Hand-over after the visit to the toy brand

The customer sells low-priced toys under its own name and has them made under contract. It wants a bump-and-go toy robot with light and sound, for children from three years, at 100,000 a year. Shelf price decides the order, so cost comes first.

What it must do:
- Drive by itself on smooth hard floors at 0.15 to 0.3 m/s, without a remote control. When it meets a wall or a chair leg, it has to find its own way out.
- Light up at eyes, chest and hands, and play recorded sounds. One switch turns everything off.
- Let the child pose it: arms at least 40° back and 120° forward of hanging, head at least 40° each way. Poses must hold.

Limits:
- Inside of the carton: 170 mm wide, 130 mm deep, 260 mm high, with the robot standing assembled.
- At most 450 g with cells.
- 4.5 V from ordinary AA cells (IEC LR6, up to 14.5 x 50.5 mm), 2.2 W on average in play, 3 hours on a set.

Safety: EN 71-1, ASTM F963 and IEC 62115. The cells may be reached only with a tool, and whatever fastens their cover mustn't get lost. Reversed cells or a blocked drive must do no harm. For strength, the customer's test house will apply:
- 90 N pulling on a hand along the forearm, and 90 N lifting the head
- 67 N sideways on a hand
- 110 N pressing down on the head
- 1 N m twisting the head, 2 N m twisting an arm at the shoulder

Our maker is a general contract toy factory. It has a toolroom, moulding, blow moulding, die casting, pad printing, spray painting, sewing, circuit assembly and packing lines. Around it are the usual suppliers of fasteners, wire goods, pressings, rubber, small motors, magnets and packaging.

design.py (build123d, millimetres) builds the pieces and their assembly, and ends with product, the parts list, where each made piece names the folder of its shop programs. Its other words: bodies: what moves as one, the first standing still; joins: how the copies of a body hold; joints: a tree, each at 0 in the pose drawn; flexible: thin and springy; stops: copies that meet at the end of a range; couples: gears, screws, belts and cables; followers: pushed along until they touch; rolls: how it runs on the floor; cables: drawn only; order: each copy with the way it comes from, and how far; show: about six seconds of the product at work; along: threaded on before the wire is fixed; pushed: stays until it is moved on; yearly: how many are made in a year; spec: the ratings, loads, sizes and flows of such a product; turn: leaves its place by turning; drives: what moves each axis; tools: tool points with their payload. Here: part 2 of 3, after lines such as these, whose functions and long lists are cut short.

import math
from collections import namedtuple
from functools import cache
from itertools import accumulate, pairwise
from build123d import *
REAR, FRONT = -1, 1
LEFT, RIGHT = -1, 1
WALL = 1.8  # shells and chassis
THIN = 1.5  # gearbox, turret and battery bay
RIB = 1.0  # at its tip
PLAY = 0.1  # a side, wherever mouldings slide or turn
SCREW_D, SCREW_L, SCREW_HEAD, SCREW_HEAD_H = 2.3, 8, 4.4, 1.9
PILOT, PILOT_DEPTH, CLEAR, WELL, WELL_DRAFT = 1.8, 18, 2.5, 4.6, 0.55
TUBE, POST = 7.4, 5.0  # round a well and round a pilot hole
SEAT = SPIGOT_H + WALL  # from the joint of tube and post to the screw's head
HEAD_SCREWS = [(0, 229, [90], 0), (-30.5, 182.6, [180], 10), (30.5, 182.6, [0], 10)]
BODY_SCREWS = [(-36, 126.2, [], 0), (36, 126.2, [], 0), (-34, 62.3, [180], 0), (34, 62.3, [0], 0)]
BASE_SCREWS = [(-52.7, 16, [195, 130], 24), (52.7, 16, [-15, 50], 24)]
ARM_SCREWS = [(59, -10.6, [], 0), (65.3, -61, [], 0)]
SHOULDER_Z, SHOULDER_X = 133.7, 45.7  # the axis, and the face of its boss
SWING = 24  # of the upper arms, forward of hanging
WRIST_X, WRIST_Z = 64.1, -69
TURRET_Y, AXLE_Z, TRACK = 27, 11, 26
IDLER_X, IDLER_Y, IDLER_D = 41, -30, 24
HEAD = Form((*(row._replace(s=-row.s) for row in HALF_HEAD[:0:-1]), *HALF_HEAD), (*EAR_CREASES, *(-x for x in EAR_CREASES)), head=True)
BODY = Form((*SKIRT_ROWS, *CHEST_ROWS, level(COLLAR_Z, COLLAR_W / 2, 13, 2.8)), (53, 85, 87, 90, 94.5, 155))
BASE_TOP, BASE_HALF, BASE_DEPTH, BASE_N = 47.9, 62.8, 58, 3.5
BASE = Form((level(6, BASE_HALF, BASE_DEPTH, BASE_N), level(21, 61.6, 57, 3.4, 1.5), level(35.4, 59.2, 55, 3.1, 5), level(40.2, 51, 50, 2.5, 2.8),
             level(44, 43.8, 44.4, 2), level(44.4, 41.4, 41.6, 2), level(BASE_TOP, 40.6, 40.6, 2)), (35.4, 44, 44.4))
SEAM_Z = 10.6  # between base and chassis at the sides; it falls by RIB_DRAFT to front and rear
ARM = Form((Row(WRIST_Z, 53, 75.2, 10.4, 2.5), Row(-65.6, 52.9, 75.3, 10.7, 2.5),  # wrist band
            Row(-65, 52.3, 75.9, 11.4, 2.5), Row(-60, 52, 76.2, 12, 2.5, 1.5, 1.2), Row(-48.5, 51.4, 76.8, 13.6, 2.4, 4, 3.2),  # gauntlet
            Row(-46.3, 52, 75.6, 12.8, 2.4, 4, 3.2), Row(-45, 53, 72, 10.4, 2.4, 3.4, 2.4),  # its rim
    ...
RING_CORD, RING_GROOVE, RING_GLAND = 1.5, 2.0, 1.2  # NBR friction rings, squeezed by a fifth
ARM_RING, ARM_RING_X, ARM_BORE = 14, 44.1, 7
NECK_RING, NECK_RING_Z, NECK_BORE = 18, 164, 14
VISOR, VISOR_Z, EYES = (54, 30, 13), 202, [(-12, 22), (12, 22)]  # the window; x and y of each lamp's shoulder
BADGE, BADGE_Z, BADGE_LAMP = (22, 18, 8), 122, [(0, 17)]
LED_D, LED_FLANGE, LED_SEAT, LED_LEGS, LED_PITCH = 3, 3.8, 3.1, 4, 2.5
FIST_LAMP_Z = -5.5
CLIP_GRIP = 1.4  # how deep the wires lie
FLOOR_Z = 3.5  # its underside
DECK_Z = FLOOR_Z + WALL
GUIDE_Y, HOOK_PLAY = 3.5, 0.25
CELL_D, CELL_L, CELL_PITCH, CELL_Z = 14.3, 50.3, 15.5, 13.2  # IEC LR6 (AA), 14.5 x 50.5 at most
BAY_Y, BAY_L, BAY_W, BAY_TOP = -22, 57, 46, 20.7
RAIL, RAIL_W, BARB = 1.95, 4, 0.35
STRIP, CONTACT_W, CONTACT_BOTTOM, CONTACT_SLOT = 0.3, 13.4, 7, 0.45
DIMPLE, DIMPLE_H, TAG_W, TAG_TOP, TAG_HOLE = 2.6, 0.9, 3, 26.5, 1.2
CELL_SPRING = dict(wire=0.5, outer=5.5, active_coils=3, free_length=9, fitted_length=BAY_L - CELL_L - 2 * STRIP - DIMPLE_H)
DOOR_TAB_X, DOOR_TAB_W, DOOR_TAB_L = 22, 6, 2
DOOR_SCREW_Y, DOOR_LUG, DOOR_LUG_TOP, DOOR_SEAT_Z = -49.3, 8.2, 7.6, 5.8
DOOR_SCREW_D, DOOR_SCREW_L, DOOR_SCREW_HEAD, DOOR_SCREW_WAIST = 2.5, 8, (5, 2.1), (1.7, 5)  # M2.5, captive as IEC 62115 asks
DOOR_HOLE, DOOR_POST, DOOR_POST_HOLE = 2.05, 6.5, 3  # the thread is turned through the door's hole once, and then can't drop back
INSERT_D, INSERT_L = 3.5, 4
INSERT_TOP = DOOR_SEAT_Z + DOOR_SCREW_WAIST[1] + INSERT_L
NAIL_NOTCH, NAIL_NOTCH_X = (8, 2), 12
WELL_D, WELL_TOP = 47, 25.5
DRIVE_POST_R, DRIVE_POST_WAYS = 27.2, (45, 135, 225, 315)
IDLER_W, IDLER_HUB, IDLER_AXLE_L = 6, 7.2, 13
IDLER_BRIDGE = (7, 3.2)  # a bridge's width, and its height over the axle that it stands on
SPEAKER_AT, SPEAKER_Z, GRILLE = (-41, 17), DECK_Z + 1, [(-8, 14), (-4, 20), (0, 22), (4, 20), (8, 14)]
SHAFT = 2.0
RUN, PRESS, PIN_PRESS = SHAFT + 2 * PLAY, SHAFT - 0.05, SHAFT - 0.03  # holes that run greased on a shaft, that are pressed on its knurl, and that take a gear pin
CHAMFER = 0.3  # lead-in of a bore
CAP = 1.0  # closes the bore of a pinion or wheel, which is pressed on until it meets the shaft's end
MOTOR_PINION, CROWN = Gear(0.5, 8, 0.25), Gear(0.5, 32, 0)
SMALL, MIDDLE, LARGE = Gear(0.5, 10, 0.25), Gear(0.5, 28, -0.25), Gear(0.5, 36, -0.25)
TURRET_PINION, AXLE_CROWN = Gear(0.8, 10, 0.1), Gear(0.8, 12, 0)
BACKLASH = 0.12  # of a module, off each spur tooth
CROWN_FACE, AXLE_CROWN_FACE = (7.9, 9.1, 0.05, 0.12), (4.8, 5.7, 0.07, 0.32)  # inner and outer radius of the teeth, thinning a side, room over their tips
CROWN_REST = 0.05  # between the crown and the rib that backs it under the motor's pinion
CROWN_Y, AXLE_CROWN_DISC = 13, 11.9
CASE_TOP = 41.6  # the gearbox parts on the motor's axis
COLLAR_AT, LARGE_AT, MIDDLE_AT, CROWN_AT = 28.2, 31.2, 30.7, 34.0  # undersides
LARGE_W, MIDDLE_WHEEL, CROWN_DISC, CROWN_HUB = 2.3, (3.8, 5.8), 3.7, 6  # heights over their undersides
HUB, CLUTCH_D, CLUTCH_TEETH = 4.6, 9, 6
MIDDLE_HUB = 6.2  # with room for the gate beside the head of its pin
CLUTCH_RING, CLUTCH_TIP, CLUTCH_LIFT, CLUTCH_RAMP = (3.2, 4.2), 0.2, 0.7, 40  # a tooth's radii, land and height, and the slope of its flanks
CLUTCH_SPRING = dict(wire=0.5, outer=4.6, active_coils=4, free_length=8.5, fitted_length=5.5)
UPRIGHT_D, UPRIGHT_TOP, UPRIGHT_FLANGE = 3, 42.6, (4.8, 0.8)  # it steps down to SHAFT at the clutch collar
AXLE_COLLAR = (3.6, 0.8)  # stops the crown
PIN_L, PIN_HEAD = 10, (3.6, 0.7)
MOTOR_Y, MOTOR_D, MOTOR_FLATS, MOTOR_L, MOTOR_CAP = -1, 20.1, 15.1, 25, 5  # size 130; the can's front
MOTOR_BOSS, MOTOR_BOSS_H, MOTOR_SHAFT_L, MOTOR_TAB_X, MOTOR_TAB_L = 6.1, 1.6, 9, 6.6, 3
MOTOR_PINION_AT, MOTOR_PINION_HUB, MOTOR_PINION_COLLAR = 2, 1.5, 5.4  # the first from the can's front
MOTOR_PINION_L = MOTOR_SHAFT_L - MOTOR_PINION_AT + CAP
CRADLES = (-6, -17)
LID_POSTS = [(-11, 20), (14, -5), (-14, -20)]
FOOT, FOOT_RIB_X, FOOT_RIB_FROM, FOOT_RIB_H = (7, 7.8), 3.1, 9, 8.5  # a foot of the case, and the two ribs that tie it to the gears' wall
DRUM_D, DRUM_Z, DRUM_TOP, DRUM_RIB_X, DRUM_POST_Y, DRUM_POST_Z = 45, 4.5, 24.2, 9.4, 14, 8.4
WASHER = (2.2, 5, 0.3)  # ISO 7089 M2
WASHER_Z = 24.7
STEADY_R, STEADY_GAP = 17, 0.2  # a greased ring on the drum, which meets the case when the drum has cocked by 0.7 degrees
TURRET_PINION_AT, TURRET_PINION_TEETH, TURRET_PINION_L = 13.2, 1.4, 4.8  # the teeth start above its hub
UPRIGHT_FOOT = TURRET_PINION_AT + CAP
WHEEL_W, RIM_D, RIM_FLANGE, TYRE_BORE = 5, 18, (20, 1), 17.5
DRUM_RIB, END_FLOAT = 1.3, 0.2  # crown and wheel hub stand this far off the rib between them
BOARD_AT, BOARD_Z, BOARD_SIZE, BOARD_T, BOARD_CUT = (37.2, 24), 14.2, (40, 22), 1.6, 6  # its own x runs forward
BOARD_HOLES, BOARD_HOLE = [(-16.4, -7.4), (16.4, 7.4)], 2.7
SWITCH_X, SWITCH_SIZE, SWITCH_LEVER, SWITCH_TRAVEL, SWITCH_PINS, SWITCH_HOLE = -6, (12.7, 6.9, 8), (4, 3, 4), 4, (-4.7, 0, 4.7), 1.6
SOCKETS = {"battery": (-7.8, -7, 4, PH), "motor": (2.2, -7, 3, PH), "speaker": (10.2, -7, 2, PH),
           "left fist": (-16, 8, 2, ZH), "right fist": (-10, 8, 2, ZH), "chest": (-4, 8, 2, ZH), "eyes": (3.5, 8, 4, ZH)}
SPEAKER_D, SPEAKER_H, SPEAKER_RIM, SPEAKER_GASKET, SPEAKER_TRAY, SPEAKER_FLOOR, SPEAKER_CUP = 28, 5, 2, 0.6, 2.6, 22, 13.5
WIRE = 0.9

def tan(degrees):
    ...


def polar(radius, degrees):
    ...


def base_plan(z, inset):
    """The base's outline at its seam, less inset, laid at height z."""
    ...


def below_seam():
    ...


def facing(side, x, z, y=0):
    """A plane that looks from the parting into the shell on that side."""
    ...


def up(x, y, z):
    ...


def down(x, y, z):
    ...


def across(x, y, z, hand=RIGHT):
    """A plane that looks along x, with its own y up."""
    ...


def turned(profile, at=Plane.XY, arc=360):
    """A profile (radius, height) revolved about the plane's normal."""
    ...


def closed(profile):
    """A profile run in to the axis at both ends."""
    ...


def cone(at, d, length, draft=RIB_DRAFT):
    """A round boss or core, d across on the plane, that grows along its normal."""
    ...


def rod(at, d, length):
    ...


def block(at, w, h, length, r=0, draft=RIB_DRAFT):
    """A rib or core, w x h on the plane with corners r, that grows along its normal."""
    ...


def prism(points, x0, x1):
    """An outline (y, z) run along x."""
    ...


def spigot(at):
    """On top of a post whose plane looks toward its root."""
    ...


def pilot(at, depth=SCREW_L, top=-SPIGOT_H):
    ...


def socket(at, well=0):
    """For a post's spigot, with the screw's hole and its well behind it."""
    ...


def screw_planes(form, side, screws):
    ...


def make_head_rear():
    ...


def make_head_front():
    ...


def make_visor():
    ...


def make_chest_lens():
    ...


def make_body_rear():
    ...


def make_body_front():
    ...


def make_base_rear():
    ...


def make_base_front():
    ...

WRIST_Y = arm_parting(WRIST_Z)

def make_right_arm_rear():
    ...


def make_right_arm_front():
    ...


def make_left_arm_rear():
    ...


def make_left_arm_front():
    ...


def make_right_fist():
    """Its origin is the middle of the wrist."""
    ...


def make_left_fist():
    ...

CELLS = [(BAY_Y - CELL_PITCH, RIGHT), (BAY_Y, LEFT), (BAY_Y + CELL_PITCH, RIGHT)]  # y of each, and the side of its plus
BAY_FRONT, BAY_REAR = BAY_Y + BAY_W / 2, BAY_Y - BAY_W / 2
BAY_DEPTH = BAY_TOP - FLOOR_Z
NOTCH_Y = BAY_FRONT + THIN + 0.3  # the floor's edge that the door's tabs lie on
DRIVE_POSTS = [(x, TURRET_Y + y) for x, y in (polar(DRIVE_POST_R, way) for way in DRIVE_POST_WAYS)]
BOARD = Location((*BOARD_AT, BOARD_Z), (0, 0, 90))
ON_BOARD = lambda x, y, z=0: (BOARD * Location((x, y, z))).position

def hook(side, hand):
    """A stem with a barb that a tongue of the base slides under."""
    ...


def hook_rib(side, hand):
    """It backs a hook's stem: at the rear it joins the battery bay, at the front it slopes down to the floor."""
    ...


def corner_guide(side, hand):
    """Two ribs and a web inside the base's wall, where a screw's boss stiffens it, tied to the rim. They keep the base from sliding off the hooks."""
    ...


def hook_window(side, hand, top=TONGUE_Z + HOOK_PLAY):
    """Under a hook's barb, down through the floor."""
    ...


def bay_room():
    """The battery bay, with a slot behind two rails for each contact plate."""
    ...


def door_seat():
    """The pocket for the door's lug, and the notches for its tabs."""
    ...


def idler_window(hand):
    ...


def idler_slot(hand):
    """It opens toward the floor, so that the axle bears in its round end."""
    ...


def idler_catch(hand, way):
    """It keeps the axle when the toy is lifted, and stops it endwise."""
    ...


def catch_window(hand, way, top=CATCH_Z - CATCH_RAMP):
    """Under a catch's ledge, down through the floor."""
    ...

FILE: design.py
def make_chassis():
    r, bridge_top = WELL_D / 2, IDLER_D / 2 + IDLER_BRIDGE[1]
    with BuildPart() as chassis:
        loft([base_plan(FLOOR_Z, 1.3), base_plan(FLOOR_Z + 0.3, 0.6), base_plan(FLOOR_Z + 1.2, 0.2), base_plan(SEAM_Z + 0.5, 0)], ruled=True)
        loft([base_plan(DECK_Z, WALL + 0.3), base_plan(SEAM_Z + 1, WALL + 0.1)], ruled=True, mode=Mode.SUBTRACT)
        add(below_seam(), mode=Mode.INTERSECT)
        for side in (REAR, FRONT):
            for hand in (LEFT, RIGHT):
                add([hook(side, hand), hook_rib(side, hand)])
                add(hook_window(side, hand), mode=Mode.SUBTRACT)
                add(block(down(hand * (BASE_HALF - WALL - 2.2), side * GUIDE_Y, SEAM_Z + 1.5), 3, THIN, SEAM_Z + 2 - DECK_Z))  # guides the base's wall
                add(block(down(hand * (BASE_HALF - WALL - 0.6), side * GUIDE_Y, SEAM_Z - 0.3), 2.2, RIB + 0.3, SEAM_Z - DECK_Z))  # ties the guide to the rim
                add(corner_guide(side, hand))
        # battery bay
        add(block(down(0, BAY_Y, BAY_TOP + THIN), BAY_L + 2 * THIN, BAY_W + 2 * THIN, BAY_DEPTH + 0.5, 1))
        add(cone(down(0, DOOR_SCREW_Y, DOOR_LUG_TOP + THIN), DOOR_LUG + 2 * THIN + 4 * PLAY, 4.5))
        add(cone(down(0, DOOR_SCREW_Y, INSERT_TOP), DOOR_POST, INSERT_TOP - DOOR_LUG_TOP))
        add(block(down(0, BAY_REAR - 2, INSERT_TOP - 0.5), 4.6, 2, INSERT_TOP - DOOR_LUG_TOP - 0.5))
        # turret well, with the posts of the drive
        add(cone(down(0, TURRET_Y, WELL_TOP), WELL_D + 2 * THIN, WELL_TOP - DECK_Z + 0.5))
        add(block(down(0, BAY_FRONT + 3, BAY_TOP + THIN), 15, 4, BAY_DEPTH + 0.5))
        for x, y in DRIVE_POSTS:
            add([cone(down(x, y, WELL_TOP), POST + 0.4, WELL_TOP - DECK_Z + 0.5), spigot(down(x, y, WELL_TOP))])
            add(pilot(down(x, y, WELL_TOP), PILOT_DEPTH), mode=Mode.SUBTRACT)
        add(turned(closed([(r + 0.4, WELL_TOP), (r, WELL_TOP - 0.4), (r + 0.25, FLOOR_Z - 1)]), up(0, TURRET_Y, 0)), mode=Mode.SUBTRACT)
        add(bay_room(), mode=Mode.SUBTRACT)
        add(door_seat(), mode=Mode.SUBTRACT)
        add(turned(closed([(DOOR_POST_HOLE / 2 + 0.4, DOOR_LUG_TOP), (DOOR_POST_HOLE / 2, DOOR_LUG_TOP + 0.4), (DOOR_POST_HOLE / 2, INSERT_TOP - INSERT_L),
                           (INSERT_D / 2, INSERT_TOP - INSERT_L), (INSERT_D / 2, INSERT_TOP - 0.3), (INSERT_D / 2 + 0.2, INSERT_TOP)]), up(0, DOOR_SCREW_Y, 0)), mode=Mode.SUBTRACT)
        for hand in (LEFT, RIGHT):
            add(block(up(hand * (BAY_L / 2 - 0.6), BAY_Y + hand * CELL_PITCH, BAY_TOP), 1.2, TAG_W + 0.6, THIN + 1, draft=0), mode=Mode.SUBTRACT)  # for a solder tag
            # idler: a window between two bridges that stand on its axle
            add(block(down(hand * IDLER_X, IDLER_Y, bridge_top), IDLER_HUB + 4 * PLAY + 2 * THIN, IDLER_BRIDGE[0], bridge_top - DECK_Z + 0.5))
            add([idler_catch(hand, way) for way in (LEFT, RIGHT)])
            add([idler_window(hand), idler_slot(hand), *(catch_window(hand, way) for way in (LEFT, RIGHT))], mode=Mode.SUBTRACT)
        # speaker seat and grille
        seat = SPEAKER_D / 2 + PLAY
        add(turned([(seat - SPEAKER_RIM, DECK_Z - 0.5), (seat + THIN + 0.1, DECK_Z - 0.5), (seat + THIN, SPEAKER_Z + 2), (seat + 0.4, SPEAKER_Z + 2), (seat, SPEAKER_Z + 1.4),
                    (seat, SPEAKER_Z), (seat - SPEAKER_RIM, SPEAKER_Z)], up(*SPEAKER_AT, 0)))
        for y, length in GRILLE:
            add(block(down(SPEAKER_AT[0], SPEAKER_AT[1] + y, DECK_Z + 0.2), length, 2, WALL + 1, 0.9), mode=Mode.SUBTRACT)
        # board posts and switch pocket
        for hole in BOARD_HOLES:
            at = down(*ON_BOARD(*hole))
            add(cone(at, POST, BOARD_Z - DECK_Z + 0.5))
            add(pilot(at, top=0), mode=Mode.SUBTRACT)
        x, y, _ = ON_BOARD(SWITCH_X, 0)
        length, width, height = SWITCH_SIZE
        add(block(down(x, y, BOARD_Z - 4), width + 2 * THIN + 0.2, length + 2 * THIN + 0.2, BOARD_Z - 3.5 - DECK_Z, 1))
        add(block(up(x, y, DECK_Z), width + 3 * PLAY, length + 3 * PLAY, height), mode=Mode.SUBTRACT)
        add(block(down(x, y, DECK_Z + 0.2), SWITCH_LEVER[1] + 1, SWITCH_LEVER[0] + SWITCH_TRAVEL + 1, WALL + 1, 0.5), mode=Mode.SUBTRACT)
    return chassis.part


def axle_slot(y, z, way, x0, x1):
    """A slot with a round end that takes an axle at y, z; it opens upward (way 1) or downward, with a lead-in."""
    r = RUN / 2
    with BuildPart() as slot:
        with BuildSketch(across(x0, y, z)):
            with BuildLine():
                ThreePointArc((-r, 0), (0, -way * r), (r, 0))
                Polyline((r, 0), (r, way * 0.8), (r + 0.8, way * 2), (-r - 0.8, way * 2), (-r, way * 0.8), (-r, 0))
            make_face()
        extrude(amount=x1 - x0, dir=(1, 0, 0))
    return slot.part.solid()


def make_battery_door():
    recess = DOOR_SCREW_HEAD[0] / 2 + 2 * PLAY
    with BuildPart() as door:
        add(block(down(0, BAY_Y, DECK_Z), BAY_L - 2 * PLAY, BAY_W - 2 * PLAY, WALL, 0.5))
        add(cone(down(0, DOOR_SCREW_Y, DOOR_LUG_TOP), DOOR_LUG, DOOR_LUG_TOP - FLOOR_Z))
        add(block(down(0, BAY_REAR - 1, DECK_Z), 6, 4, WALL))
        add(turned(closed([(recess + 0.2, FLOOR_Z), (recess, DOOR_SEAT_Z), (DOOR_HOLE / 2 + 0.2, DOOR_SEAT_Z), (DOOR_HOLE / 2, DOOR_SEAT_Z + 0.3),
                           (DOOR_HOLE / 2, DOOR_LUG_TOP)]), up(0, DOOR_SCREW_Y, 0)), mode=Mode.SUBTRACT)
        add(block(up(NAIL_NOTCH_X, BAY_REAR, FLOOR_Z), NAIL_NOTCH[0], 2 * NAIL_NOTCH[1], WALL, 1, draft=10), mode=Mode.SUBTRACT)  # a nail hooks under its slanted edge
        for hand in (LEFT, RIGHT):
            y, z = NOTCH_Y - 2 * PLAY, DECK_Z + PLAY
            tab = [(y - 2.4, FLOOR_Z), (y - 0.8, FLOOR_Z), (y, z), (y + DOOR_TAB_L - 0.5, z), (y + DOOR_TAB_L, z + 0.4), (y + DOOR_TAB_L, z + 1.3), (y - 2.2, z + 1.5)]
            add(prism(tab, hand * DOOR_TAB_X - DOOR_TAB_W / 2, hand * DOOR_TAB_X + DOOR_TAB_W / 2))
            add(block(down(hand * CELL_L / 4, BAY_Y, CELL_Z - CELL_D / 2 - 2 * PLAY), RIB, BAY_W - 8, 1))  # keeps the cells up
    return door.part


def contact_outline(cells):
    """A contact plate's blank, about the middle of its cells: barbs that bite in the slot, and a solder tag on a single plate."""
    x, bottom, top = (CONTACT_W + (cells - 1) * CELL_PITCH) / 2, CONTACT_BOTTOM - CELL_Z, BAY_TOP - CELL_Z
    right = [(x, bottom), (x, top - 3.9), (x + BARB, top - 3.3), (x + BARB, top - 2.6), (x - 0.6, top)]
    right += [(TAG_W / 2, top), (TAG_W / 2, TAG_TOP - CELL_Z)] * (cells == 1)
    return right + [(-a, b) for a, b in reversed(right)]


TAG_HOLE_Y = TAG_TOP - CELL_Z - TAG_W / 2


def dimples(cells):
    return [(k - (cells - 1) / 2) * CELL_PITCH for k in range(cells)]


def contact(cells):
    dimple = closed([(DIMPLE / 2 + DIMPLE_H, 0), (DIMPLE / 2, DIMPLE_H)])
    with BuildPart() as plate:
        with BuildSketch() as blank:
            Polygon(*contact_outline(cells), align=None)
            fillet(blank.vertices(), STRIP)
            if cells == 1:
                with Locations((0, TAG_HOLE_Y)):
                    Circle(TAG_HOLE / 2, mode=Mode.SUBTRACT)
        extrude(amount=STRIP)
        add([turned(dimple, up(x, 0, STRIP)) for x in dimples(cells)])
        add([turned(dimple, up(x, 0, 0)) for x in dimples(cells)], mode=Mode.SUBTRACT)
    return plate.part


def make_single_contact():
    return contact(1)


def make_bridge_contact():
    return contact(2)


def coil(wire, outer, fitted_length, **_):
    with BuildPart() as spring:
        with BuildSketch():
            Circle(outer / 2)
            Circle(outer / 2 - wire, mode=Mode.SUBTRACT)
        extrude(amount=fitted_length)
    return spring.part


def make_cell_spring():
    return coil(**CELL_SPRING)


def make_clutch_spring():
    return coil(**CLUTCH_SPRING)


# ================================================================ gears
PRESSURE = math.radians(20)


def pitch_r(gear):
    return gear.module * gear.teeth / 2


def tip_r(gear):
    return pitch_r(gear) + gear.module * (gear.shift + (0.9 if gear.teeth < 17 else 1))


def root_r(gear):
    return pitch_r(gear) + gear.module * (gear.shift - 1.25)


def flank(gear, radius):
    """Half a tooth's angle at a radius, and the pressure angle there, in radians."""
    angle, involute = math.acos(min(pitch_r(gear) * math.cos(PRESSURE) / radius, 1)), lambda a: math.tan(a) - a
    return (math.pi / 2 + 2 * gear.shift * math.tan(PRESSURE) - BACKLASH) / gear.teeth + involute(PRESSURE) - involute(angle), angle


def spur(gear, z, width):
    """Involute teeth, the first on +x."""
    foot = max(pitch_r(gear) * math.cos(PRESSURE), root_r(gear))
    radii = (foot, 0.6 * foot + 0.4 * tip_r(gear), tip_r(gear))
    with BuildPart() as wheel:
        with BuildSketch(Plane.XY.offset(z)):
            with BuildLine():
                for k in range(gear.teeth):
                    on = lambda r, way, tooth=k: polar(r, 360 * tooth / gear.teeth + way * math.degrees(flank(gear, r)[0]))
                    ThreePointArc(*(on(r, -1) for r in radii))
                    Line(on(radii[-1], -1), on(radii[-1], 1))
                    ThreePointArc(*(on(r, 1) for r in reversed(radii)))
                    Polyline(on(foot, 1), *[on(root_r(gear), 1), on(root_r(gear), -1, k + 1)] * (foot > root_r(gear)), on(foot, -1, k + 1))
            make_face()
        extrude(amount=width)
    return wheel.part


def crown_root(pinion):
    return tip_r(pinion) + pinion.module / 4


def crown_teeth(gear, pinion, face, z):
    """Teeth of a face gear, the first on +x, for a pinion whose axis lies level at z. At each radius a tooth is the rack that rolls on the pinion there."""
    inner, outer, thinning, room = face

    def outline(radius):
        rolling = radius * pinion.teeth / gear.teeth
        tooth, angle = flank(pinion, rolling)
        at = lambda depth: rolling * (math.pi / pinion.teeth - tooth) - thinning + (depth - rolling) * math.tan(angle)
        tip, root = root_r(pinion) + room, crown_root(pinion) + 0.05
        wide = min(at(root), 0.9 * radius * math.tan(math.pi / gear.teeth))
        return Wire.make_polygon([(radius, y, z - depth) for y, depth in ((-wide, root), (wide, root), (at(tip), tip), (-at(tip), tip))])

    tooth = Solid.make_loft([outline(inner), outline(outer)], ruled=True)
    return [place * tooth for place in PolarLocations(0, gear.teeth)]


def bore(d, z0, z1):
    return turned(closed([(d / 2 + 0.2, z0), (d / 2, z0 + CHAMFER), (d / 2, z1 - CHAMFER), (d / 2 + 0.2, z1)]))


def blind_bore(mouth, floor):
    """For a shaft's knurled end, which is pressed in as far as it goes."""
    return turned(closed([(PRESS / 2 + 0.2, mouth), (PRESS / 2, mouth + math.copysign(CHAMFER, floor - mouth)), (PRESS / 2, floor)]))


def make_motor_pinion():
    with BuildPart() as pinion:
        add(rod(Plane.XY, MOTOR_PINION_COLLAR, MOTOR_PINION_HUB))
        add(spur(MOTOR_PINION, MOTOR_PINION_HUB, MOTOR_PINION_L - MOTOR_PINION_HUB))
        add(blind_bore(0, MOTOR_PINION_L - CAP), mode=Mode.SUBTRACT)
    return pinion.part


def make_crown_wheel():
    axis = CASE_TOP - CROWN_AT
    with BuildPart() as wheel:
        add(spur(SMALL, 0, CROWN_DISC))
        add(rod(up(0, 0, CROWN_DISC), 2 * CROWN_FACE[1] + 0.2, axis - crown_root(MOTOR_PINION) - CROWN_DISC))
        add(rod(up(0, 0, CROWN_DISC), HUB, CROWN_HUB - CROWN_DISC))
        add(crown_teeth(CROWN, MOTOR_PINION, CROWN_FACE, axis))
        add(bore(RUN, 0, CROWN_HUB), mode=Mode.SUBTRACT)
    return wheel.part


def make_middle_gear():
    bottom, top = MIDDLE_WHEEL
    with BuildPart() as gear:
        add(spur(SMALL, 0, bottom))
        add(spur(MIDDLE, bottom, top - bottom))
        add(turned([(MIDDLE_HUB / 2, top), (MIDDLE_HUB / 2 + 0.2, top - 0.6), (root_r(MIDDLE) - 1.5, top - 0.6), (root_r(MIDDLE) - 1.3, top)]), mode=Mode.SUBTRACT)
        add(bore(RUN, 0, top), mode=Mode.SUBTRACT)
    return gear.part


def clutch_teeth(z, play=0):
    """Teeth that the wheel rides over under the spring's 7.3 N; with play, their pockets."""
    tip, (inner, outer) = CLUTCH_TIP / 2 + play, CLUTCH_RING
    foot = tip + (CLUTCH_LIFT + play) / tan(CLUTCH_RAMP)
    tooth = prism([(-foot, z), (foot, z), (tip, z + CLUTCH_LIFT + play), (-tip, z + CLUTCH_LIFT + play)], inner - 5 * play, outer + 5 * play)
    return [place * tooth for place in PolarLocations(0, CLUTCH_TEETH)]


SPRING_SEAT = 0.5


def make_clutch_wheel():
    with BuildPart() as wheel:
        add(spur(LARGE, 0, LARGE_W))
        add(turned([(CLUTCH_D / 2, LARGE_W), (CLUTCH_D / 2 + 0.2, LARGE_W - 0.8), (root_r(LARGE) - 1.5, LARGE_W - 0.8), (root_r(LARGE) - 1.3, LARGE_W)]), mode=Mode.SUBTRACT)
        add(rod(down(0, 0, LARGE_W), CLUTCH_SPRING["outer"] + 2 * PLAY, SPRING_SEAT), mode=Mode.SUBTRACT)
        add(clutch_teeth(0, 0.03), mode=Mode.SUBTRACT)
        add(bore(UPRIGHT_D + 2 * PLAY, 0, LARGE_W - SPRING_SEAT), mode=Mode.SUBTRACT)
    return wheel.part


def make_clutch_collar():
    height = LARGE_AT - COLLAR_AT
    with BuildPart() as collar:
        add(turned(closed([(HUB / 2, 0), (HUB / 2, height - 1.3), (CLUTCH_D / 2, height - 1.2), (CLUTCH_D / 2, height)])))
        add(clutch_teeth(height))
        add(bore(PRESS, 0, height), mode=Mode.SUBTRACT)
    return collar.part


def make_turret_pinion():
    with BuildPart() as pinion:
        add(rod(Plane.XY, HUB, TURRET_PINION_TEETH))
        add(spur(TURRET_PINION, TURRET_PINION_TEETH, TURRET_PINION_L - TURRET_PINION_TEETH))
        add(blind_bore(TURRET_PINION_L, CAP), mode=Mode.SUBTRACT)
    return pinion.part


AXLE_CROWN_BACK = DRUM_RIB_X - DRUM_RIB / 2 - END_FLOAT


def make_axle_crown():
    """Its origin lies on the upright shaft's axis."""
    root = crown_root(TURRET_PINION)
    with BuildPart() as crown:
        add(turned(closed([(HUB / 2, -AXLE_CROWN_BACK), (HUB / 2, -root - THIN), (AXLE_CROWN_DISC / 2, -root - 1.3), (AXLE_CROWN_DISC / 2, -root)])))
        add(crown_teeth(AXLE_CROWN, TURRET_PINION, AXLE_CROWN_FACE, 0))
        add(bore(PRESS, -AXLE_CROWN_BACK, -root), mode=Mode.SUBTRACT)
    return crown.part


# ================================================================ steel shafts, knurled where plastic is pressed on
FLANGE_AT = LARGE_AT + LARGE_W - SPRING_SEAT + CLUTCH_SPRING["fitted_length"]
POINT = 0.3


def axle_profile(length, point=POINT):
    r, end = SHAFT / 2, length / 2
    return closed([(r - point, -end), (r, point - end), (r, end - point), (r - point, end)])


def collar_profile(d, z, height, shank=SHAFT):
    return [(shank / 2, z - 0.1), (shank / 2 + 0.1, z), (d / 2 - 0.2, z), (d / 2, z + 0.2), (d / 2, z + height - 0.2), (d / 2 - 0.2, z + height)]


AXLE_END = (TRACK + WHEEL_W) / 2 - CAP
AXLE_COLLAR_AT = crown_root(TURRET_PINION) - AXLE_COLLAR[1]
DRIVE_AXLE = [*axle_profile(2 * AXLE_END)[:3], *collar_profile(AXLE_COLLAR[0], AXLE_COLLAR_AT, AXLE_COLLAR[1]), (SHAFT / 2, crown_root(TURRET_PINION)),
              *axle_profile(2 * AXLE_END)[3:]]
IDLER_AXLE = axle_profile(IDLER_AXLE_L, 0.1)
GEAR_PIN = closed([(SHAFT / 2 - POINT, -PIN_L), (SHAFT / 2, POINT - PIN_L), *collar_profile(PIN_HEAD[0], 0, PIN_HEAD[1])])
UPRIGHT_STEM = [(SHAFT / 2 - POINT, UPRIGHT_FOOT), (SHAFT / 2, UPRIGHT_FOOT + POINT), (SHAFT / 2, LARGE_AT - 0.15), (SHAFT / 2 + 0.1, LARGE_AT), (UPRIGHT_D / 2, LARGE_AT)]
UPRIGHT = closed([*UPRIGHT_STEM, *collar_profile(UPRIGHT_FLANGE[0], FLANGE_AT, UPRIGHT_FLANGE[1], UPRIGHT_D),
                  (UPRIGHT_D / 2, FLANGE_AT + UPRIGHT_FLANGE[1]), (UPRIGHT_D / 2, UPRIGHT_TOP - POINT), (UPRIGHT_D / 2 - POINT, UPRIGHT_TOP)])


def revolved(profile):
    with BuildPart() as part:
        with BuildSketch(Plane.XZ):
            Polygon(*profile, align=None)
        revolve(axis=Axis.Z)
    return part.part


def make_drive_axle():
    return revolved(DRIVE_AXLE)


def make_idler_axle():
    return revolved(IDLER_AXLE)


def make_gear_pin():
    return revolved(GEAR_PIN)


def make_upright_shaft():
    return revolved(UPRIGHT)


# ================================================================ gearbox
TO_MIDDLE, TO_CROWN, SPAN = pitch_r(LARGE) + pitch_r(SMALL), pitch_r(MIDDLE) + pitch_r(SMALL), TURRET_Y - CROWN_Y
MIDDLE_BACK = (SPAN ** 2 + TO_MIDDLE ** 2 - TO_CROWN ** 2) / (2 * SPAN)
MIDDLE_XY = (math.sqrt(TO_MIDDLE ** 2 - MIDDLE_BACK ** 2), TURRET_Y - MIDDLE_BACK)
GEAR_ROOMS = [(0, TURRET_Y, tip_r(LARGE) + 0.9), (*MIDDLE_XY, tip_r(MIDDLE) + 0.9), (0, CROWN_Y, CROWN_FACE[1] + 0.9)]  # x, y, radius
GEAR_PINS = [(*MIDDLE_XY, MIDDLE_AT, MIDDLE_AT + MIDDLE_WHEEL[1] + 2 * PLAY), (0, CROWN_Y, CROWN_AT, CROWN_AT + CROWN_HUB + 2 * PLAY)]  # x, y, gear, head
CASE_FLOOR = WELL_TOP + THIN
MOTOR_MID, MOTOR_ROOM = MOTOR_Y - MOTOR_L / 2, (MOTOR_D + 0.6, MOTOR_L + 2 * PLAY)
PINION_ROOM = (HUB + 2, MOTOR_SHAFT_L + CAP + 0.6)  # across, and from the can's front


def motor_can(at, d, length):
    with BuildPart() as can:
        with BuildSketch(at):
            Circle(d / 2)
            Rectangle(d + 1, MOTOR_FLATS + d - MOTOR_D, mode=Mode.INTERSECT)
        extrude(amount=length)
    return can.part


def motor_seats():
    """In the walls of case and lid: for the motor's two bearings, its terminals and its pinion."""
    return [rod(facing(FRONT, 0, CASE_TOP, MOTOR_Y - MOTOR_L - 3), MOTOR_BOSS + PLAY, MOTOR_L + 6),
            rod(facing(FRONT, 0, CASE_TOP, MOTOR_Y + MOTOR_BOSS_H), PINION_ROOM[0], PINION_ROOM[1] - MOTOR_BOSS_H),
            *(block(facing(REAR, hand * MOTOR_TAB_X, CASE_TOP, MOTOR_Y - MOTOR_L + 0.05), 2, 3, 3, draft=0) for hand in (LEFT, RIGHT))]


def lug(x, y, z):
    """A pad, still without its socket, for the spigot of a post that ends at z."""
    return cone(down(x, y, z + SEAT), TUBE, SEAT)


def case_foot(way):
    """A pad for one of the chassis' posts, with a rib to each side of its screw. The weight on the wheels hangs on the four of them."""
    (length, width), top = FOOT, WELL_TOP + FOOT_RIB_H
    slope = prism([(FOOT_RIB_FROM + 3, top + 0.1), (DRIVE_POST_R + 1, WELL_TOP + SEAT + 0.3), (DRIVE_POST_R + 1, top + 0.1)], -width, width)
    with BuildPart() as foot:
        add(cone(down(0, DRIVE_POST_R, WELL_TOP + SEAT), width + 0.4, SEAT))
        add(block(down(0, DRIVE_POST_R - length / 2, WELL_TOP + SEAT), width, length, SEAT))
        for x in (-FOOT_RIB_X, FOOT_RIB_X):
            add(block(down(x, (FOOT_RIB_FROM + DRIVE_POST_R) / 2, top), RIB + 0.2, DRIVE_POST_R - FOOT_RIB_FROM + 1, FOOT_RIB_H - 0.5) - slope)
    return Location((0, TURRET_Y, 0), way - 90) * foot.part

def make_gearbox_case():
    height = CASE_TOP - WELL_TOP
    with BuildPart() as room:
        add([cone(up(x, y, CASE_FLOOR), 2 * r, height) for x, y, r in GEAR_ROOMS])
        add(block(up(0, MOTOR_MID, CASE_FLOOR), MOTOR_ROOM[0] - 0.3, MOTOR_ROOM[1] - 0.1, height))
        add([block(down(0, y, CASE_TOP - 2), MOTOR_D + 3, RIB + 0.2, height) for y in CRADLES], mode=Mode.SUBTRACT)
        add(motor_can(facing(REAR, 0, CASE_TOP, MOTOR_Y - 1), MOTOR_D + PLAY / 2, MOTOR_L - 2))
        add(cone(down(0, TURRET_Y, COLLAR_AT - 2 * PLAY), POST, 2), mode=Mode.SUBTRACT)
        add([cone(down(x, y, z), POST, z - WELL_TOP) for x, y, z, _ in GEAR_PINS], mode=Mode.SUBTRACT)
        add(block(down(0, CROWN_Y - CROWN_FACE[1], CROWN_AT + CROWN_DISC - CROWN_REST), RIB + 0.2, 3.6, height), mode=Mode.SUBTRACT)  # backs the crown
    with BuildPart() as case:
        add(cone(down(0, TURRET_Y, CASE_FLOOR), WELL_D + 2 * THIN, THIN))
        add(turned([(WELL_D / 2 - 1.3, WELL_TOP), (WELL_D / 2 - 1.2, WELL_TOP - 0.9), (WELL_D / 2 - 0.4, WELL_TOP - 0.9), (WELL_D / 2 - PLAY, WELL_TOP - 0.5), (WELL_D / 2 - PLAY, WELL_TOP)], up(0, TURRET_Y, 0)))  # pilot in the well
        add(rod(down(0, TURRET_Y, WELL_TOP), POST + 1, WELL_TOP - WASHER_Z - WASHER[2]))  # bears on the thrust washer
        add([cone(down(x, y, CASE_TOP), 2 * (r + THIN), height) for x, y, r in GEAR_ROOMS])
        add(block(down(0, MOTOR_MID, CASE_TOP), MOTOR_ROOM[0] + 2 * THIN - 0.4, MOTOR_ROOM[1] + 2 * THIN - 0.2, height, 1))
        add(block(down(0, MOTOR_Y + 3, CASE_TOP), PINION_ROOM[0] + 2 * THIN, 5, height))
        add([case_foot(way) for way in DRIVE_POST_WAYS])
        add([cone(down(x, y, CASE_TOP), POST, height) for x, y in LID_POSTS])
        add(room.part, mode=Mode.SUBTRACT)
        add([spigot(down(x, y, CASE_TOP)) for x, y in LID_POSTS])
        add(motor_seats(), mode=Mode.SUBTRACT)
        add([pilot(down(x, y, CASE_TOP), height - THIN) for x, y in LID_POSTS], mode=Mode.SUBTRACT)
        add([socket(up(x, y, WELL_TOP)) for x, y in DRIVE_POSTS], mode=Mode.SUBTRACT)
        add(Pos(0, TURRET_Y) * bore(RUN, WASHER_Z + WASHER[2], COLLAR_AT - 2 * PLAY), mode=Mode.SUBTRACT)
        for x, y, z, head in GEAR_PINS:
            add(turned(closed([(PIN_PRESS / 2, head - PIN_L), (PIN_PRESS / 2, z - CHAMFER), (PIN_PRESS / 2 + 0.2, z)]), up(x, y, 0)), mode=Mode.SUBTRACT)
    return case.part


HOOD_H = MOTOR_FLATS / 2 + THIN
LID_BOSS_Z = FLANGE_AT + UPRIGHT_FLANGE[1] + 3 * PLAY


def make_gearbox_lid():
    with BuildPart() as lid:
        add([cone(down(x, y, CASE_TOP + THIN), 2 * (r + THIN), THIN) for x, y, r in GEAR_ROOMS])
        add(block(down(0, MOTOR_MID, CASE_TOP + HOOD_H), MOTOR_ROOM[0] + 2 * THIN - 0.4, MOTOR_ROOM[1] + 2 * THIN - 0.2, HOOD_H, 1))
        add(turned(closed([(PINION_ROOM[0] / 2 + THIN, 0), (PINION_ROOM[0] / 2 + THIN, PINION_ROOM[1] + 0.9), (1, PINION_ROOM[1] + 1.2)]),
                   Plane((0, MOTOR_Y + 0.5, CASE_TOP), (-1, 0, 0), (0, 1, 0)), 180))
        add([lug(x, y, CASE_TOP) for x, y in LID_POSTS])
        add(rod(down(0, TURRET_Y, CASE_TOP), UPRIGHT_D + 2 * THIN, CASE_TOP - LID_BOSS_Z))
        add(block(down(0, MOTOR_MID, CASE_TOP + MOTOR_FLATS / 2), *MOTOR_ROOM, HOOD_H), mode=Mode.SUBTRACT)
        add(motor_seats(), mode=Mode.SUBTRACT)
        add([socket(up(x, y, CASE_TOP), HOOD_H) for x, y in LID_POSTS], mode=Mode.SUBTRACT)
        add(Pos(0, TURRET_Y) * bore(UPRIGHT_D + 2 * PLAY, LID_BOSS_Z, CASE_TOP + THIN), mode=Mode.SUBTRACT)
    return lid.part


# ================================================================ turret and wheels
DRUM_BOSS_Z = TURRET_PINION_AT + TURRET_PINION_L + 2 * PLAY
SADDLE_Z = AXLE_Z - RUN / 2


def make_turret_drum():
    """Its origin is on the floor, under the upright shaft."""
    r, roof, steady = DRUM_D / 2, DRUM_TOP - THIN, WELL_TOP - STEADY_GAP
    with BuildPart() as room:
        add(turned(closed([(r - THIN + 0.3, DRUM_Z), (r - THIN, DRUM_Z + 0.3), (r - THIN - 0.3, roof)])))
        add(cone(up(0, 0, DRUM_BOSS_Z), POST, roof), mode=Mode.SUBTRACT)
        for way in (-1, 1):
            add(block(up(way * DRUM_RIB_X, 0, SADDLE_Z), DRUM_RIB, DRUM_D, roof), mode=Mode.SUBTRACT)
            add(cone(up(0, way * DRUM_POST_Y, DRUM_POST_Z), POST, roof), mode=Mode.SUBTRACT)
    with BuildPart() as drum:
        add(turned(closed([(r, DRUM_Z), (r - 0.3, DRUM_TOP - 0.6), (r - 0.9, DRUM_TOP), (STEADY_R + 0.3, DRUM_TOP), (STEADY_R, steady),
                           (STEADY_R - RIB, steady), (STEADY_R - RIB - 0.3, DRUM_TOP), (POST / 2 + 1, DRUM_TOP), (POST / 2 + 0.5, WASHER_Z)])))
        add(room.part, mode=Mode.SUBTRACT)
        add(axle_slot(0, AXLE_Z, -1, -DRUM_RIB_X - 2, DRUM_RIB_X + 2), mode=Mode.SUBTRACT)
        add(bore(RUN, DRUM_BOSS_Z, WASHER_Z), mode=Mode.SUBTRACT)
        for way in (-1, 1):
            add(spigot(up(0, way * DRUM_POST_Y, DRUM_POST_Z)))
            add(pilot(up(0, way * DRUM_POST_Y, DRUM_POST_Z), roof - DRUM_POST_Z), mode=Mode.SUBTRACT)
    return drum.part


def make_turret_cover():
    r, bottom = DRUM_D / 2, DRUM_Z - THIN
    with BuildPart() as cover:
        add(turned(closed([(r - 0.6, bottom), (r, bottom + 0.6), (r, DRUM_Z), (r - THIN - PLAY, DRUM_Z), (r - THIN - PLAY, DRUM_Z + 0.7), (r - THIN - 0.4, DRUM_Z + 1),
                           (r - THIN - 1.1, DRUM_Z + 1), (r - THIN - 1.2, DRUM_Z)])))
        for way in (-1, 1):
            add(block(down(way * DRUM_RIB_X, 0, SADDLE_Z), DRUM_RIB, 8, SADDLE_Z - bottom - 0.5))  # closes the axle's slot
            add(cone(down(0, way * DRUM_POST_Y, DRUM_POST_Z), TUBE + 0.4, DRUM_POST_Z - bottom - 0.5))
            add(socket(down(0, way * DRUM_POST_Y, DRUM_POST_Z), 4), mode=Mode.SUBTRACT)
            add(block(down(way * (TRACK / 2 + 0.1), 0, DRUM_Z + 0.2), WHEEL_W + 0.8, 19.4, THIN + 1, 0.8), mode=Mode.SUBTRACT)
    return cover.part


def make_drive_wheel():
    """Its flange faces +z."""
    r, w, (flange, flange_w) = RIM_D / 2, WHEEL_W / 2, RIM_FLANGE
    hub = DRUM_RIB_X + DRUM_RIB / 2 + END_FLOAT - TRACK / 2
    return revolved([(PRESS / 2 + 0.2, hub), (HUB / 2, hub), (HUB / 2 + 0.1, w - THIN), (r - 1.4, w - THIN), (r - 1.3, -w), (r - 0.3, -w), (r - 0.04, 0.4 - w), (r, w - flange_w),
                     (flange / 2, w - flange_w), (flange / 2 - 0.2, w), (0, w), (0, w - CAP), (PRESS / 2, w - CAP), (PRESS / 2, hub + CHAMFER)])


def make_tyre():
    with BuildPart() as tyre:
        with BuildSketch(Plane.XZ) as tread:
            with Locations((TYRE_BORE / 2, -RIM_FLANGE[1] / 2)):  # stretched on its rim
                Rectangle(AXLE_Z - TYRE_BORE / 2, WHEEL_W - RIM_FLANGE[1], align=(Align.MIN, Align.CENTER))
            fillet(tread.vertices().group_by(Axis.X)[-1], 1)
        revolve(axis=Axis.Z)
    return tyre.part


def make_idler_wheel():
    r, w, hub = IDLER_D / 2, IDLER_W / 2, IDLER_HUB / 2
    top = [(RUN / 2, hub - CHAMFER), (RUN / 2 + 0.2, hub), (HUB / 2, hub), (HUB / 2 + 0.1, THIN / 2), (r - 1.8, THIN / 2), (r - 1.7, w), (r - 0.7, w), (r - 0.1, w - 0.8)]
    return revolved([*top, (r, 0), *((a, -b) for a, b in reversed(top))])


# ================================================================ sound board
BOARD_OUTLINE = [(x * BOARD_SIZE[0] / 2 + dx, y * BOARD_SIZE[1] / 2 + dy) for x, y, dx, dy in
                 ((-1, -1, 0, 0), (1, -1, -BOARD_CUT, 0), (1, -1, 0, BOARD_CUT), (1, 1, 0, 0), (-1, 1, 0, 0))]


def pins(ways, series):
    return [(k - (ways - 1) / 2) * series.pitch for k in range(ways)]


def make_sound_board():
    with BuildPart() as board:
        with BuildSketch():
            Polygon(*BOARD_OUTLINE, align=None)
            with Locations(*BOARD_HOLES):
                Circle(BOARD_HOLE / 2, mode=Mode.SUBTRACT)
            with Locations(*[(SWITCH_X + x, 0) for x in SWITCH_PINS]):
                Circle(SWITCH_HOLE / 2, mode=Mode.SUBTRACT)
            for x, y, ways, series in SOCKETS.values():
                with Locations(*[(x + dx, y) for dx in pins(ways, series)]):
                    Circle(series.hole / 2, mode=Mode.SUBTRACT)
        extrude(amount=BOARD_T)
    return board.part


ON_BASE, HANGING = (Align.CENTER, Align.CENTER, Align.MIN), (Align.CENTER, Align.CENTER, Align.MAX)


def pan_screw(shank, head, height):
    with BuildPart() as screw:
        add(turned(closed([*shank, (head / 2, 0), (head / 2, height)])))
        fillet(screw.edges().group_by(Axis.Z)[-1], 0.8)
        with BuildSketch(Plane.XY.offset(height)):
            Rectangle(2.4, 0.6)
            Rectangle(0.6, 2.4)
        extrude(amount=-1.1, mode=Mode.SUBTRACT)
    return screw.part


def make_screw():
    return pan_screw([(0.25, -SCREW_L), (SCREW_D / 2, 1.8 - SCREW_L), (SCREW_D / 2, 0)], SCREW_HEAD, SCREW_HEAD_H)


def make_door_screw():
    r, (waist, length) = DOOR_SCREW_D / 2, DOOR_SCREW_WAIST
    return pan_screw([(r - 0.3, -DOOR_SCREW_L), (r, 0.3 - DOOR_SCREW_L), (r, -length), (waist / 2, -length), (waist / 2, 0)], *DOOR_SCREW_HEAD)


def make_door_insert():
    return revolved([(DOOR_SCREW_D / 2, -INSERT_L), (INSERT_D / 2, -INSERT_L), (INSERT_D / 2, 0), (DOOR_SCREW_D / 2, 0)])


def make_ring(inside):
    with BuildPart() as ring:
        Torus((inside + RING_CORD) / 2, RING_CORD / 2)
    return ring.part


def make_washer():
    inside, outside, thick = WASHER
    return revolved([(inside / 2, 0), (outside / 2, 0), (outside / 2, thick), (inside / 2, thick)])


def make_cell():
    r = CELL_D / 2
    return revolved(closed([(r - 0.4, 0), (r, 0.5), (r, CELL_L - 1.7), (r - 0.4, CELL_L - 1.2), (2.55, CELL_L - 1.2), (2.55, CELL_L)]))


def make_led():
    with BuildPart() as led:
        Cylinder(LED_D / 2, 5.2, align=ON_BASE)
        fillet(led.edges().group_by(Axis.Z)[-1], LED_D / 2 - 0.1)
        Cylinder(LED_FLANGE / 2, 1, align=ON_BASE)
        with GridLocations(LED_PITCH, 1, 2, 1):
            Box(0.5, 0.5, LED_LEGS, align=HANGING)
    return led.part


def make_motor():
    with BuildPart() as motor:
        add(motor_can(down(0, 0, 0), MOTOR_D, MOTOR_L - MOTOR_CAP))
        fillet(motor.faces().sort_by(Axis.Z)[-1].edges(), 0.9)
        add(motor_can(down(0, 0, MOTOR_CAP - MOTOR_L), MOTOR_D - 1, MOTOR_CAP))
        Cylinder(MOTOR_BOSS / 2, MOTOR_BOSS_H, align=ON_BASE)
        Cylinder(SHAFT / 2 + 0.02, 2 * MOTOR_BOSS_H + 2, mode=Mode.SUBTRACT)
        with Locations((0, 0, -MOTOR_L)):
            Cylinder(MOTOR_BOSS / 2, MOTOR_TAB_L / 2, align=HANGING)
            with GridLocations(2 * MOTOR_TAB_X, 1, 2, 1):
                Box(0.4, 2, MOTOR_TAB_L, align=HANGING)
    return motor.part


def make_motor_shaft():
    return revolved(closed([(SHAFT / 2, -MOTOR_BOSS_H - 0.9), (SHAFT / 2, MOTOR_SHAFT_L - 0.2), (SHAFT / 2 - 0.2, MOTOR_SHAFT_L)]))


SPEAKER_PAD = (SPEAKER_CUP / 10, -(SPEAKER_FLOOR + SPEAKER_CUP) / 4, -SPEAKER_TRAY - 1.1)


def make_speaker_basket():
    a, b, g = SPEAKER_D / 2 - SPEAKER_RIM - 0.8, SPEAKER_FLOOR / 2, -SPEAKER_GASKET
    with BuildPart() as basket:
        add(turned(closed([(b, -SPEAKER_TRAY), (a, g), (SPEAKER_D / 2, g), (SPEAKER_D / 2, g - 0.5), (a + 0.5, g - 0.5), (b + 0.4, -SPEAKER_TRAY - 0.5),
                           (SPEAKER_CUP / 2, -SPEAKER_TRAY - 0.5), (SPEAKER_CUP / 2, 0.5 - SPEAKER_H), (SPEAKER_CUP / 2 - 0.5, -SPEAKER_H)])))
        with PolarLocations(-SPEAKER_PAD[1], 6):
            Cylinder(1.1, 4 * SPEAKER_H, mode=Mode.SUBTRACT)
    return basket.part


def make_speaker_cone():
    a, g, c, low = SPEAKER_D / 2 - SPEAKER_RIM - 0.02, -SPEAKER_GASKET, 0.36 * SPEAKER_CUP, 0.6 - SPEAKER_TRAY
    line = [(a, g), (a - 0.8, g), (a - 1.8, g + 0.2), (a - 2.8, g), (c, low), (c / 2, low + 0.9), (0, low + 1.2)]
    return revolved([*line, *((r, z + 0.25) for r, z in reversed(line))])


def make_speaker_gasket():
    r = SPEAKER_D / 2
    return revolved([(r - SPEAKER_RIM, -SPEAKER_GASKET), (r, -SPEAKER_GASKET), (r, 0), (r - SPEAKER_RIM, 0)])


def make_speaker_terminals():
    x, y, z = SPEAKER_PAD
    with BuildPart() as terminals:
        with Locations((0, y, z)):
            Box(5.1, 3.6, 0.6, align=ON_BASE)
            with GridLocations(2 * x, 1, 2, 1):
                Cylinder(1.1, 0.2, align=HANGING)
    return terminals.part


def make_switch_body():
    length, width, height = SWITCH_SIZE
    with BuildPart() as body:
        Box(length, width, height, align=ON_BASE)
        with Locations((0, 0, height)):
            Box(SWITCH_LEVER[0] + SWITCH_TRAVEL + 0.2, SWITCH_LEVER[1] + 0.2, 2, mode=Mode.SUBTRACT)
        with Locations(*[(x, 0) for x in SWITCH_PINS]):
            Box(1.2, 0.4, 3.2, align=HANGING)
    return body.part


def make_switch_lever():
    with BuildPart() as lever:
        with Locations((-SWITCH_TRAVEL / 2, 0, SWITCH_SIZE[2] - 0.95)):
            Box(*SWITCH_LEVER[:2], SWITCH_LEVER[2] + 0.95, align=ON_BASE)
    return lever.part


SHROUD, KEYWAY, PLUG_GRIP = 0.5, 1.2, 0.04


@cache
def make_socket(ways, series):
    """A JST header: a shroud with a keyway."""
    length = series.pitch * (ways - 1) + 2 * series.end
    with BuildPart() as header:
        with Locations((0, series.offset)):
            Box(length, series.width, series.height, align=ON_BASE)
        with Locations((0, series.offset, series.floor)):
            Box(length - 2 * SHROUD, series.width - 2 * SHROUD, series.height, align=ON_BASE, mode=Mode.SUBTRACT)
            with Locations((0, series.width / 2)):
                Box(KEYWAY, 2, series.height, align=ON_BASE, mode=Mode.SUBTRACT)
        with Locations(*[(x, 0, series.height - 0.6) for x in pins(ways, series)]):
            Box(0.45, 0.45, series.height + 2.8, align=HANGING)
    return header.part


@cache
def make_plug(ways, series):
    """A JST crimp housing with a key and a grip."""
    length, height = series.pitch * (ways - 1) + 2 * series.end, series.top - series.floor
    with BuildPart() as plug:
        with Locations((0, series.offset, series.floor)):
            Box(length - 2 * SHROUD + PLUG_GRIP, series.width - 2 * SHROUD + PLUG_GRIP, height, align=ON_BASE)
            with Locations((0, (series.width - SHROUD) / 2)):
                Box(KEYWAY - 0.2, SHROUD, height, align=ON_BASE)
        with Locations((0, series.offset, series.top)):
            Box(length, series.width, 1, align=HANGING)
        with Locations(*[(x, 0, series.floor) for x in pins(ways, series)]):
            Box(0.45, 0.45, series.height - series.floor - 0.2, align=ON_BASE, mode=Mode.SUBTRACT)
    return plug.part


# ================================================================ where everything sits
def meshed(turn, gear, mate, at, mate_at):
    """The turn that puts a gap of mate against a tooth of gear."""
    bearing = math.degrees(math.atan2(mate_at[1] - at[1], mate_at[0] - at[0]))
    return bearing + 180 + 180 / mate.teeth - (turn - bearing) * gear.teeth / mate.teeth


HANDS, NAMES = (LEFT, RIGHT), {LEFT: "left", RIGHT: "right"}
ARMS = Location((0, 0, SHOULDER_Z), (SWING, 0, 0))
TURRET = Pos(0, TURRET_Y)
MIDDLE_TURN = meshed(0, LARGE, SMALL, (0, TURRET_Y), MIDDLE_XY)
CROWN_TURN = meshed(MIDDLE_TURN, MIDDLE, SMALL, MIDDLE_XY, (0, CROWN_Y))
MOTOR = facing(FRONT, 0, CASE_TOP, MOTOR_Y).location
PINION = MOTOR * Location((0, 0, MOTOR_PINION_AT), 90 + (180 - (CROWN_TURN + 90) * CROWN.teeth) / MOTOR_PINION.teeth)
SPEAKER = Location((*SPEAKER_AT, SPEAKER_Z), (180, 0, 0))
SWITCH = BOARD * Location((SWITCH_X, 0, 0), (180, 0, 0))
HEADERS = {name: BOARD * Pos(x, y, BOARD_T) for name, (x, y, _, _) in SOCKETS.items()}
SINGLE_LAMPS = ("left fist", "right fist", "chest")
WHEELS = [across(hand * TRACK / 2, TURRET_Y, AXLE_Z, hand).location for hand in HANDS]
IDLERS = [across(hand * IDLER_X, IDLER_Y, IDLER_D / 2, hand).location for hand in HANDS]
FISTS = [ARMS * Pos(hand * WRIST_X, WRIST_Y, WRIST_Z) for hand in HANDS]
SINGLES = [across(hand * BAY_L / 2, BAY_Y + hand * CELL_PITCH, CELL_Z, -hand).location for hand in HANDS]  # minus, plus
BRIDGES = [across(hand * BAY_L / 2, BAY_Y - hand * CELL_PITCH / 2, CELL_Z, -hand).location for hand in HANDS]
CELL_SPRINGS = [across(-plus * (BAY_L / 2 - STRIP), y, CELL_Z, plus).location for y, plus in CELLS]
LAMPS = [*(facing(FRONT, x, z, y - 1).location for z, lamps in ((VISOR_Z, EYES), (BADGE_Z, BADGE_LAMP)) for x, y in lamps),
         *(fist * Location((0, 0, FIST_LAMP_Z + 1), (180, 0, 90)) for fist in FISTS)]  # eyes, chest, fists
seated = lambda planes: [at.offset(SEAT).location for at in planes]
SCREWS = {"head": seated(screw_planes(HEAD, REAR, HEAD_SCREWS)),
          "body": seated(screw_planes(BODY, REAR, BODY_SCREWS)),
          "base": seated(screw_planes(BASE, REAR, BASE_SCREWS)),
          **{NAMES[hand] + " arm": [ARMS * place for place in seated(screw_planes(ARM, REAR, [(hand * x, *rest) for x, *rest in ARM_SCREWS]))] for hand in HANDS},
          "turret": seated(down(0, TURRET_Y + way * DRUM_POST_Y, DRUM_POST_Z) for way in (-1, 1)),
          "lid": seated(up(x, y, CASE_TOP) for x, y in LID_POSTS),
          "drive": seated(up(x, y, WELL_TOP) for x, y in DRIVE_POSTS),
          "board": [BOARD * Pos(x, y, BOARD_T) for x, y in BOARD_HOLES]}

if __name__ == "__main__":
    screw, led, cell, cell_spring, gear_pin = make_screw(), make_led(), make_cell(), make_cell_spring(), make_gear_pin()
    single, bridge, arm_ring = make_single_contact(), make_bridge_contact(), make_ring(ARM_RING)
    lamp_socket, lamp_plug = make_socket(*SOCKETS["chest"][2:]), make_plug(*SOCKETS["chest"][2:])
    wheel, tyre, idler, idler_axle = make_drive_wheel(), make_tyre(), make_idler_wheel(), make_idler_axle()
    assembly = Compound(children=[
        Location() * make_chassis(),  # Chassis-1
        Location() * make_base_rear(),  # Base rear-1
        Location() * make_base_front(),  # Base front-1
        Location() * make_body_rear(),  # Body rear-1
        Location() * make_body_front(),  # Body front-1
        Location() * make_chest_lens(),  # Chest lens-1
        Location() * make_head_rear(),  # Head rear-1
        Location() * make_head_front(),  # Head front-1
        Location() * make_visor(),  # Visor-1
        Pos(0, 0, NECK_RING_Z) * make_ring(NECK_RING),  # Neck friction ring-1
        ARMS * make_left_arm_rear(),  # Left arm rear-1
        ARMS * make_left_arm_front(),  # Left arm front-1
        FISTS[0] * make_left_fist(),  # Left fist-1
        ARMS * make_right_arm_rear(),  # Right arm rear-1
        ARMS * make_right_arm_front(),  # Right arm front-1
        FISTS[1] * make_right_fist(),  # Right fist-1
        *[across(hand * ARM_RING_X, 0, SHOULDER_Z).location * arm_ring for hand in HANDS],  # Arm friction ring
        Location() * make_gearbox_case(),  # Gearbox case-1
        Location() * make_gearbox_lid(),  # Gearbox lid-1
        MOTOR * make_motor(),  # Motor-1
        MOTOR * make_motor_shaft(),  # Motor shaft-1
        PINION * make_motor_pinion(),  # Motor pinion-1
        Location((0, CROWN_Y, CROWN_AT), CROWN_TURN) * make_crown_wheel(),  # Crown wheel-1
        Location((*MIDDLE_XY, MIDDLE_AT), MIDDLE_TURN) * make_middle_gear(),  # Middle gear-1
        *[Pos(x, y, head) * gear_pin for x, y, _, head in GEAR_PINS],  # Gear pin
        TURRET * make_upright_shaft(),  # Upright shaft-1
        TURRET * Pos(0, 0, LARGE_AT + LARGE_W - SPRING_SEAT) * make_clutch_spring(),  # Clutch spring-1
        TURRET * Pos(0, 0, LARGE_AT) * make_clutch_wheel(),  # Clutch wheel-1
        TURRET * Pos(0, 0, COLLAR_AT) * make_clutch_collar(),  # Clutch collar-1
        TURRET * Pos(0, 0, WASHER_Z) * make_washer(),  # Thrust washer-1
        TURRET * Location((0, 0, TURRET_PINION_AT), 180 / TURRET_PINION.teeth) * make_turret_pinion(),  # Turret pinion-1
        TURRET * make_turret_drum(),  # Turret drum-1
        TURRET * make_turret_cover(),  # Turret cover-1
        across(0, TURRET_Y, AXLE_Z).location * make_drive_axle(),  # Drive axle-1
        across(0, TURRET_Y, AXLE_Z, LEFT).location * make_axle_crown(),  # Axle crown-1
        *[place * wheel for place in WHEELS],  # Drive wheel
        *[place * tyre for place in WHEELS],  # Tyre
        *[place * idler for place in IDLERS],  # Idler wheel
        *[place * idler_axle for place in IDLERS],  # Idler axle
        *[place * single for place in SINGLES],  # Single contact
        *[place * bridge for place in BRIDGES],  # Bridge contact
        *[place * cell_spring for place in CELL_SPRINGS],  # Cell spring
        *[place * Pos(0, 0, CELL_SPRING["fitted_length"]) * cell for place in CELL_SPRINGS],  # Cell
        Location() * make_battery_door(),  # Battery door-1
        down(0, DOOR_SCREW_Y, DOOR_SEAT_Z).location * make_door_screw(),  # Door screw-1
        Pos(0, DOOR_SCREW_Y, INSERT_TOP) * make_door_insert(),  # Door insert-1
        BOARD * make_sound_board(),  # Sound board-1
        SWITCH * make_switch_body(),  # Switch body-1
        SWITCH * make_switch_lever(),  # Switch lever-1
        HEADERS["battery"] * make_socket(*SOCKETS["battery"][2:]),  # Battery socket-1
        HEADERS["battery"] * make_plug(*SOCKETS["battery"][2:]),  # Battery plug-1
        HEADERS["motor"] * make_socket(*SOCKETS["motor"][2:]),  # Motor socket-1
        HEADERS["motor"] * make_plug(*SOCKETS["motor"][2:]),  # Motor plug-1
        HEADERS["speaker"] * make_socket(*SOCKETS["speaker"][2:]),  # Socket-1
        HEADERS["speaker"] * make_plug(*SOCKETS["speaker"][2:]),  # Plug-1
        *[HEADERS[name] * lamp_socket for name in SINGLE_LAMPS],  # Lamp socket
        *[HEADERS[name] * lamp_plug for name in SINGLE_LAMPS],  # Lamp plug
        HEADERS["eyes"] * make_socket(*SOCKETS["eyes"][2:]),  # Head socket-1
        HEADERS["eyes"] * make_plug(*SOCKETS["eyes"][2:]),  # Head plug-1
        SPEAKER * make_speaker_basket(),  # Speaker basket-1
        SPEAKER * make_speaker_cone(),  # Speaker cone-1
        SPEAKER * make_speaker_gasket(),  # Speaker gasket-1
        SPEAKER * make_speaker_terminals(),  # Speaker terminals-1
        *[place * led for place in LAMPS],  # LED
        *[place * screw for places in SCREWS.values() for place in places],  # Screw
    ])


# ================================================================ wiring
def spot(place, x=0, y=0, z=0):
    return tuple((place * Pos(x, y, z)).position)


def wire(colour, *runs):
    """A stranded wire through runs (body, points); at each point it heads midway between the directions of the stretches before and after."""
    stops = [(body, Vector(p)) for body, points in runs for p in points]
    ways = [(b - a).normalized() for (_, a), (_, b) in pairwise(stops)]
    heads = [ways[0], *((a + b).normalized() for a, b in pairwise(ways)), ways[-1]]
    return {"d": WIRE, "finish": colour + " plastic", "through": [[body, list(p), list(way)] for (body, p), way in zip(stops, heads)]}


def from_plug(name, way, rise=3):
    _, _, ways, series = SOCKETS[name]
    x = pins(ways, series)[way]
    return [spot(HEADERS[name], x, 0, series.top), spot(HEADERS[name], x, 0, series.top + rise)]


def to_lamp(lamp, leg, lead=3):
    x = (leg - 0.5) * LED_PITCH
    return [spot(LAMPS[lamp], x, 0, -LED_LEGS - lead), spot(LAMPS[lamp], x, 0, -LED_LEGS)]


def riser(name, way):
    """From a lamp's plug up through the waist; the ten wires lie side by side, with a loop of slack in the skirt."""
    x, y, _ = from_plug(name, way)[0]
    lane = 1.1 * (2 * (*SINGLE_LAMPS, "eyes").index(name) + way - 4.5)
    return [*from_plug(name, way), (x - 3, y - 2, 35), (23, lane + 8, 47), (19, lane + 6, 55), (7, lane + 4, 58),
            (-14, lane + 2, 58), (-23, lane, 66), (-15, lane, 75), (-3, lane, 80)]


def through_clip(tip, slot, leg):
    """Upward through a slot of a wire clip."""
    return [(tip[0] + slot + (leg - 0.5) * WIRE, tip[1] + CLIP_GRIP, tip[2] + dz) for dz in (-2.5, 0, 2.5)]
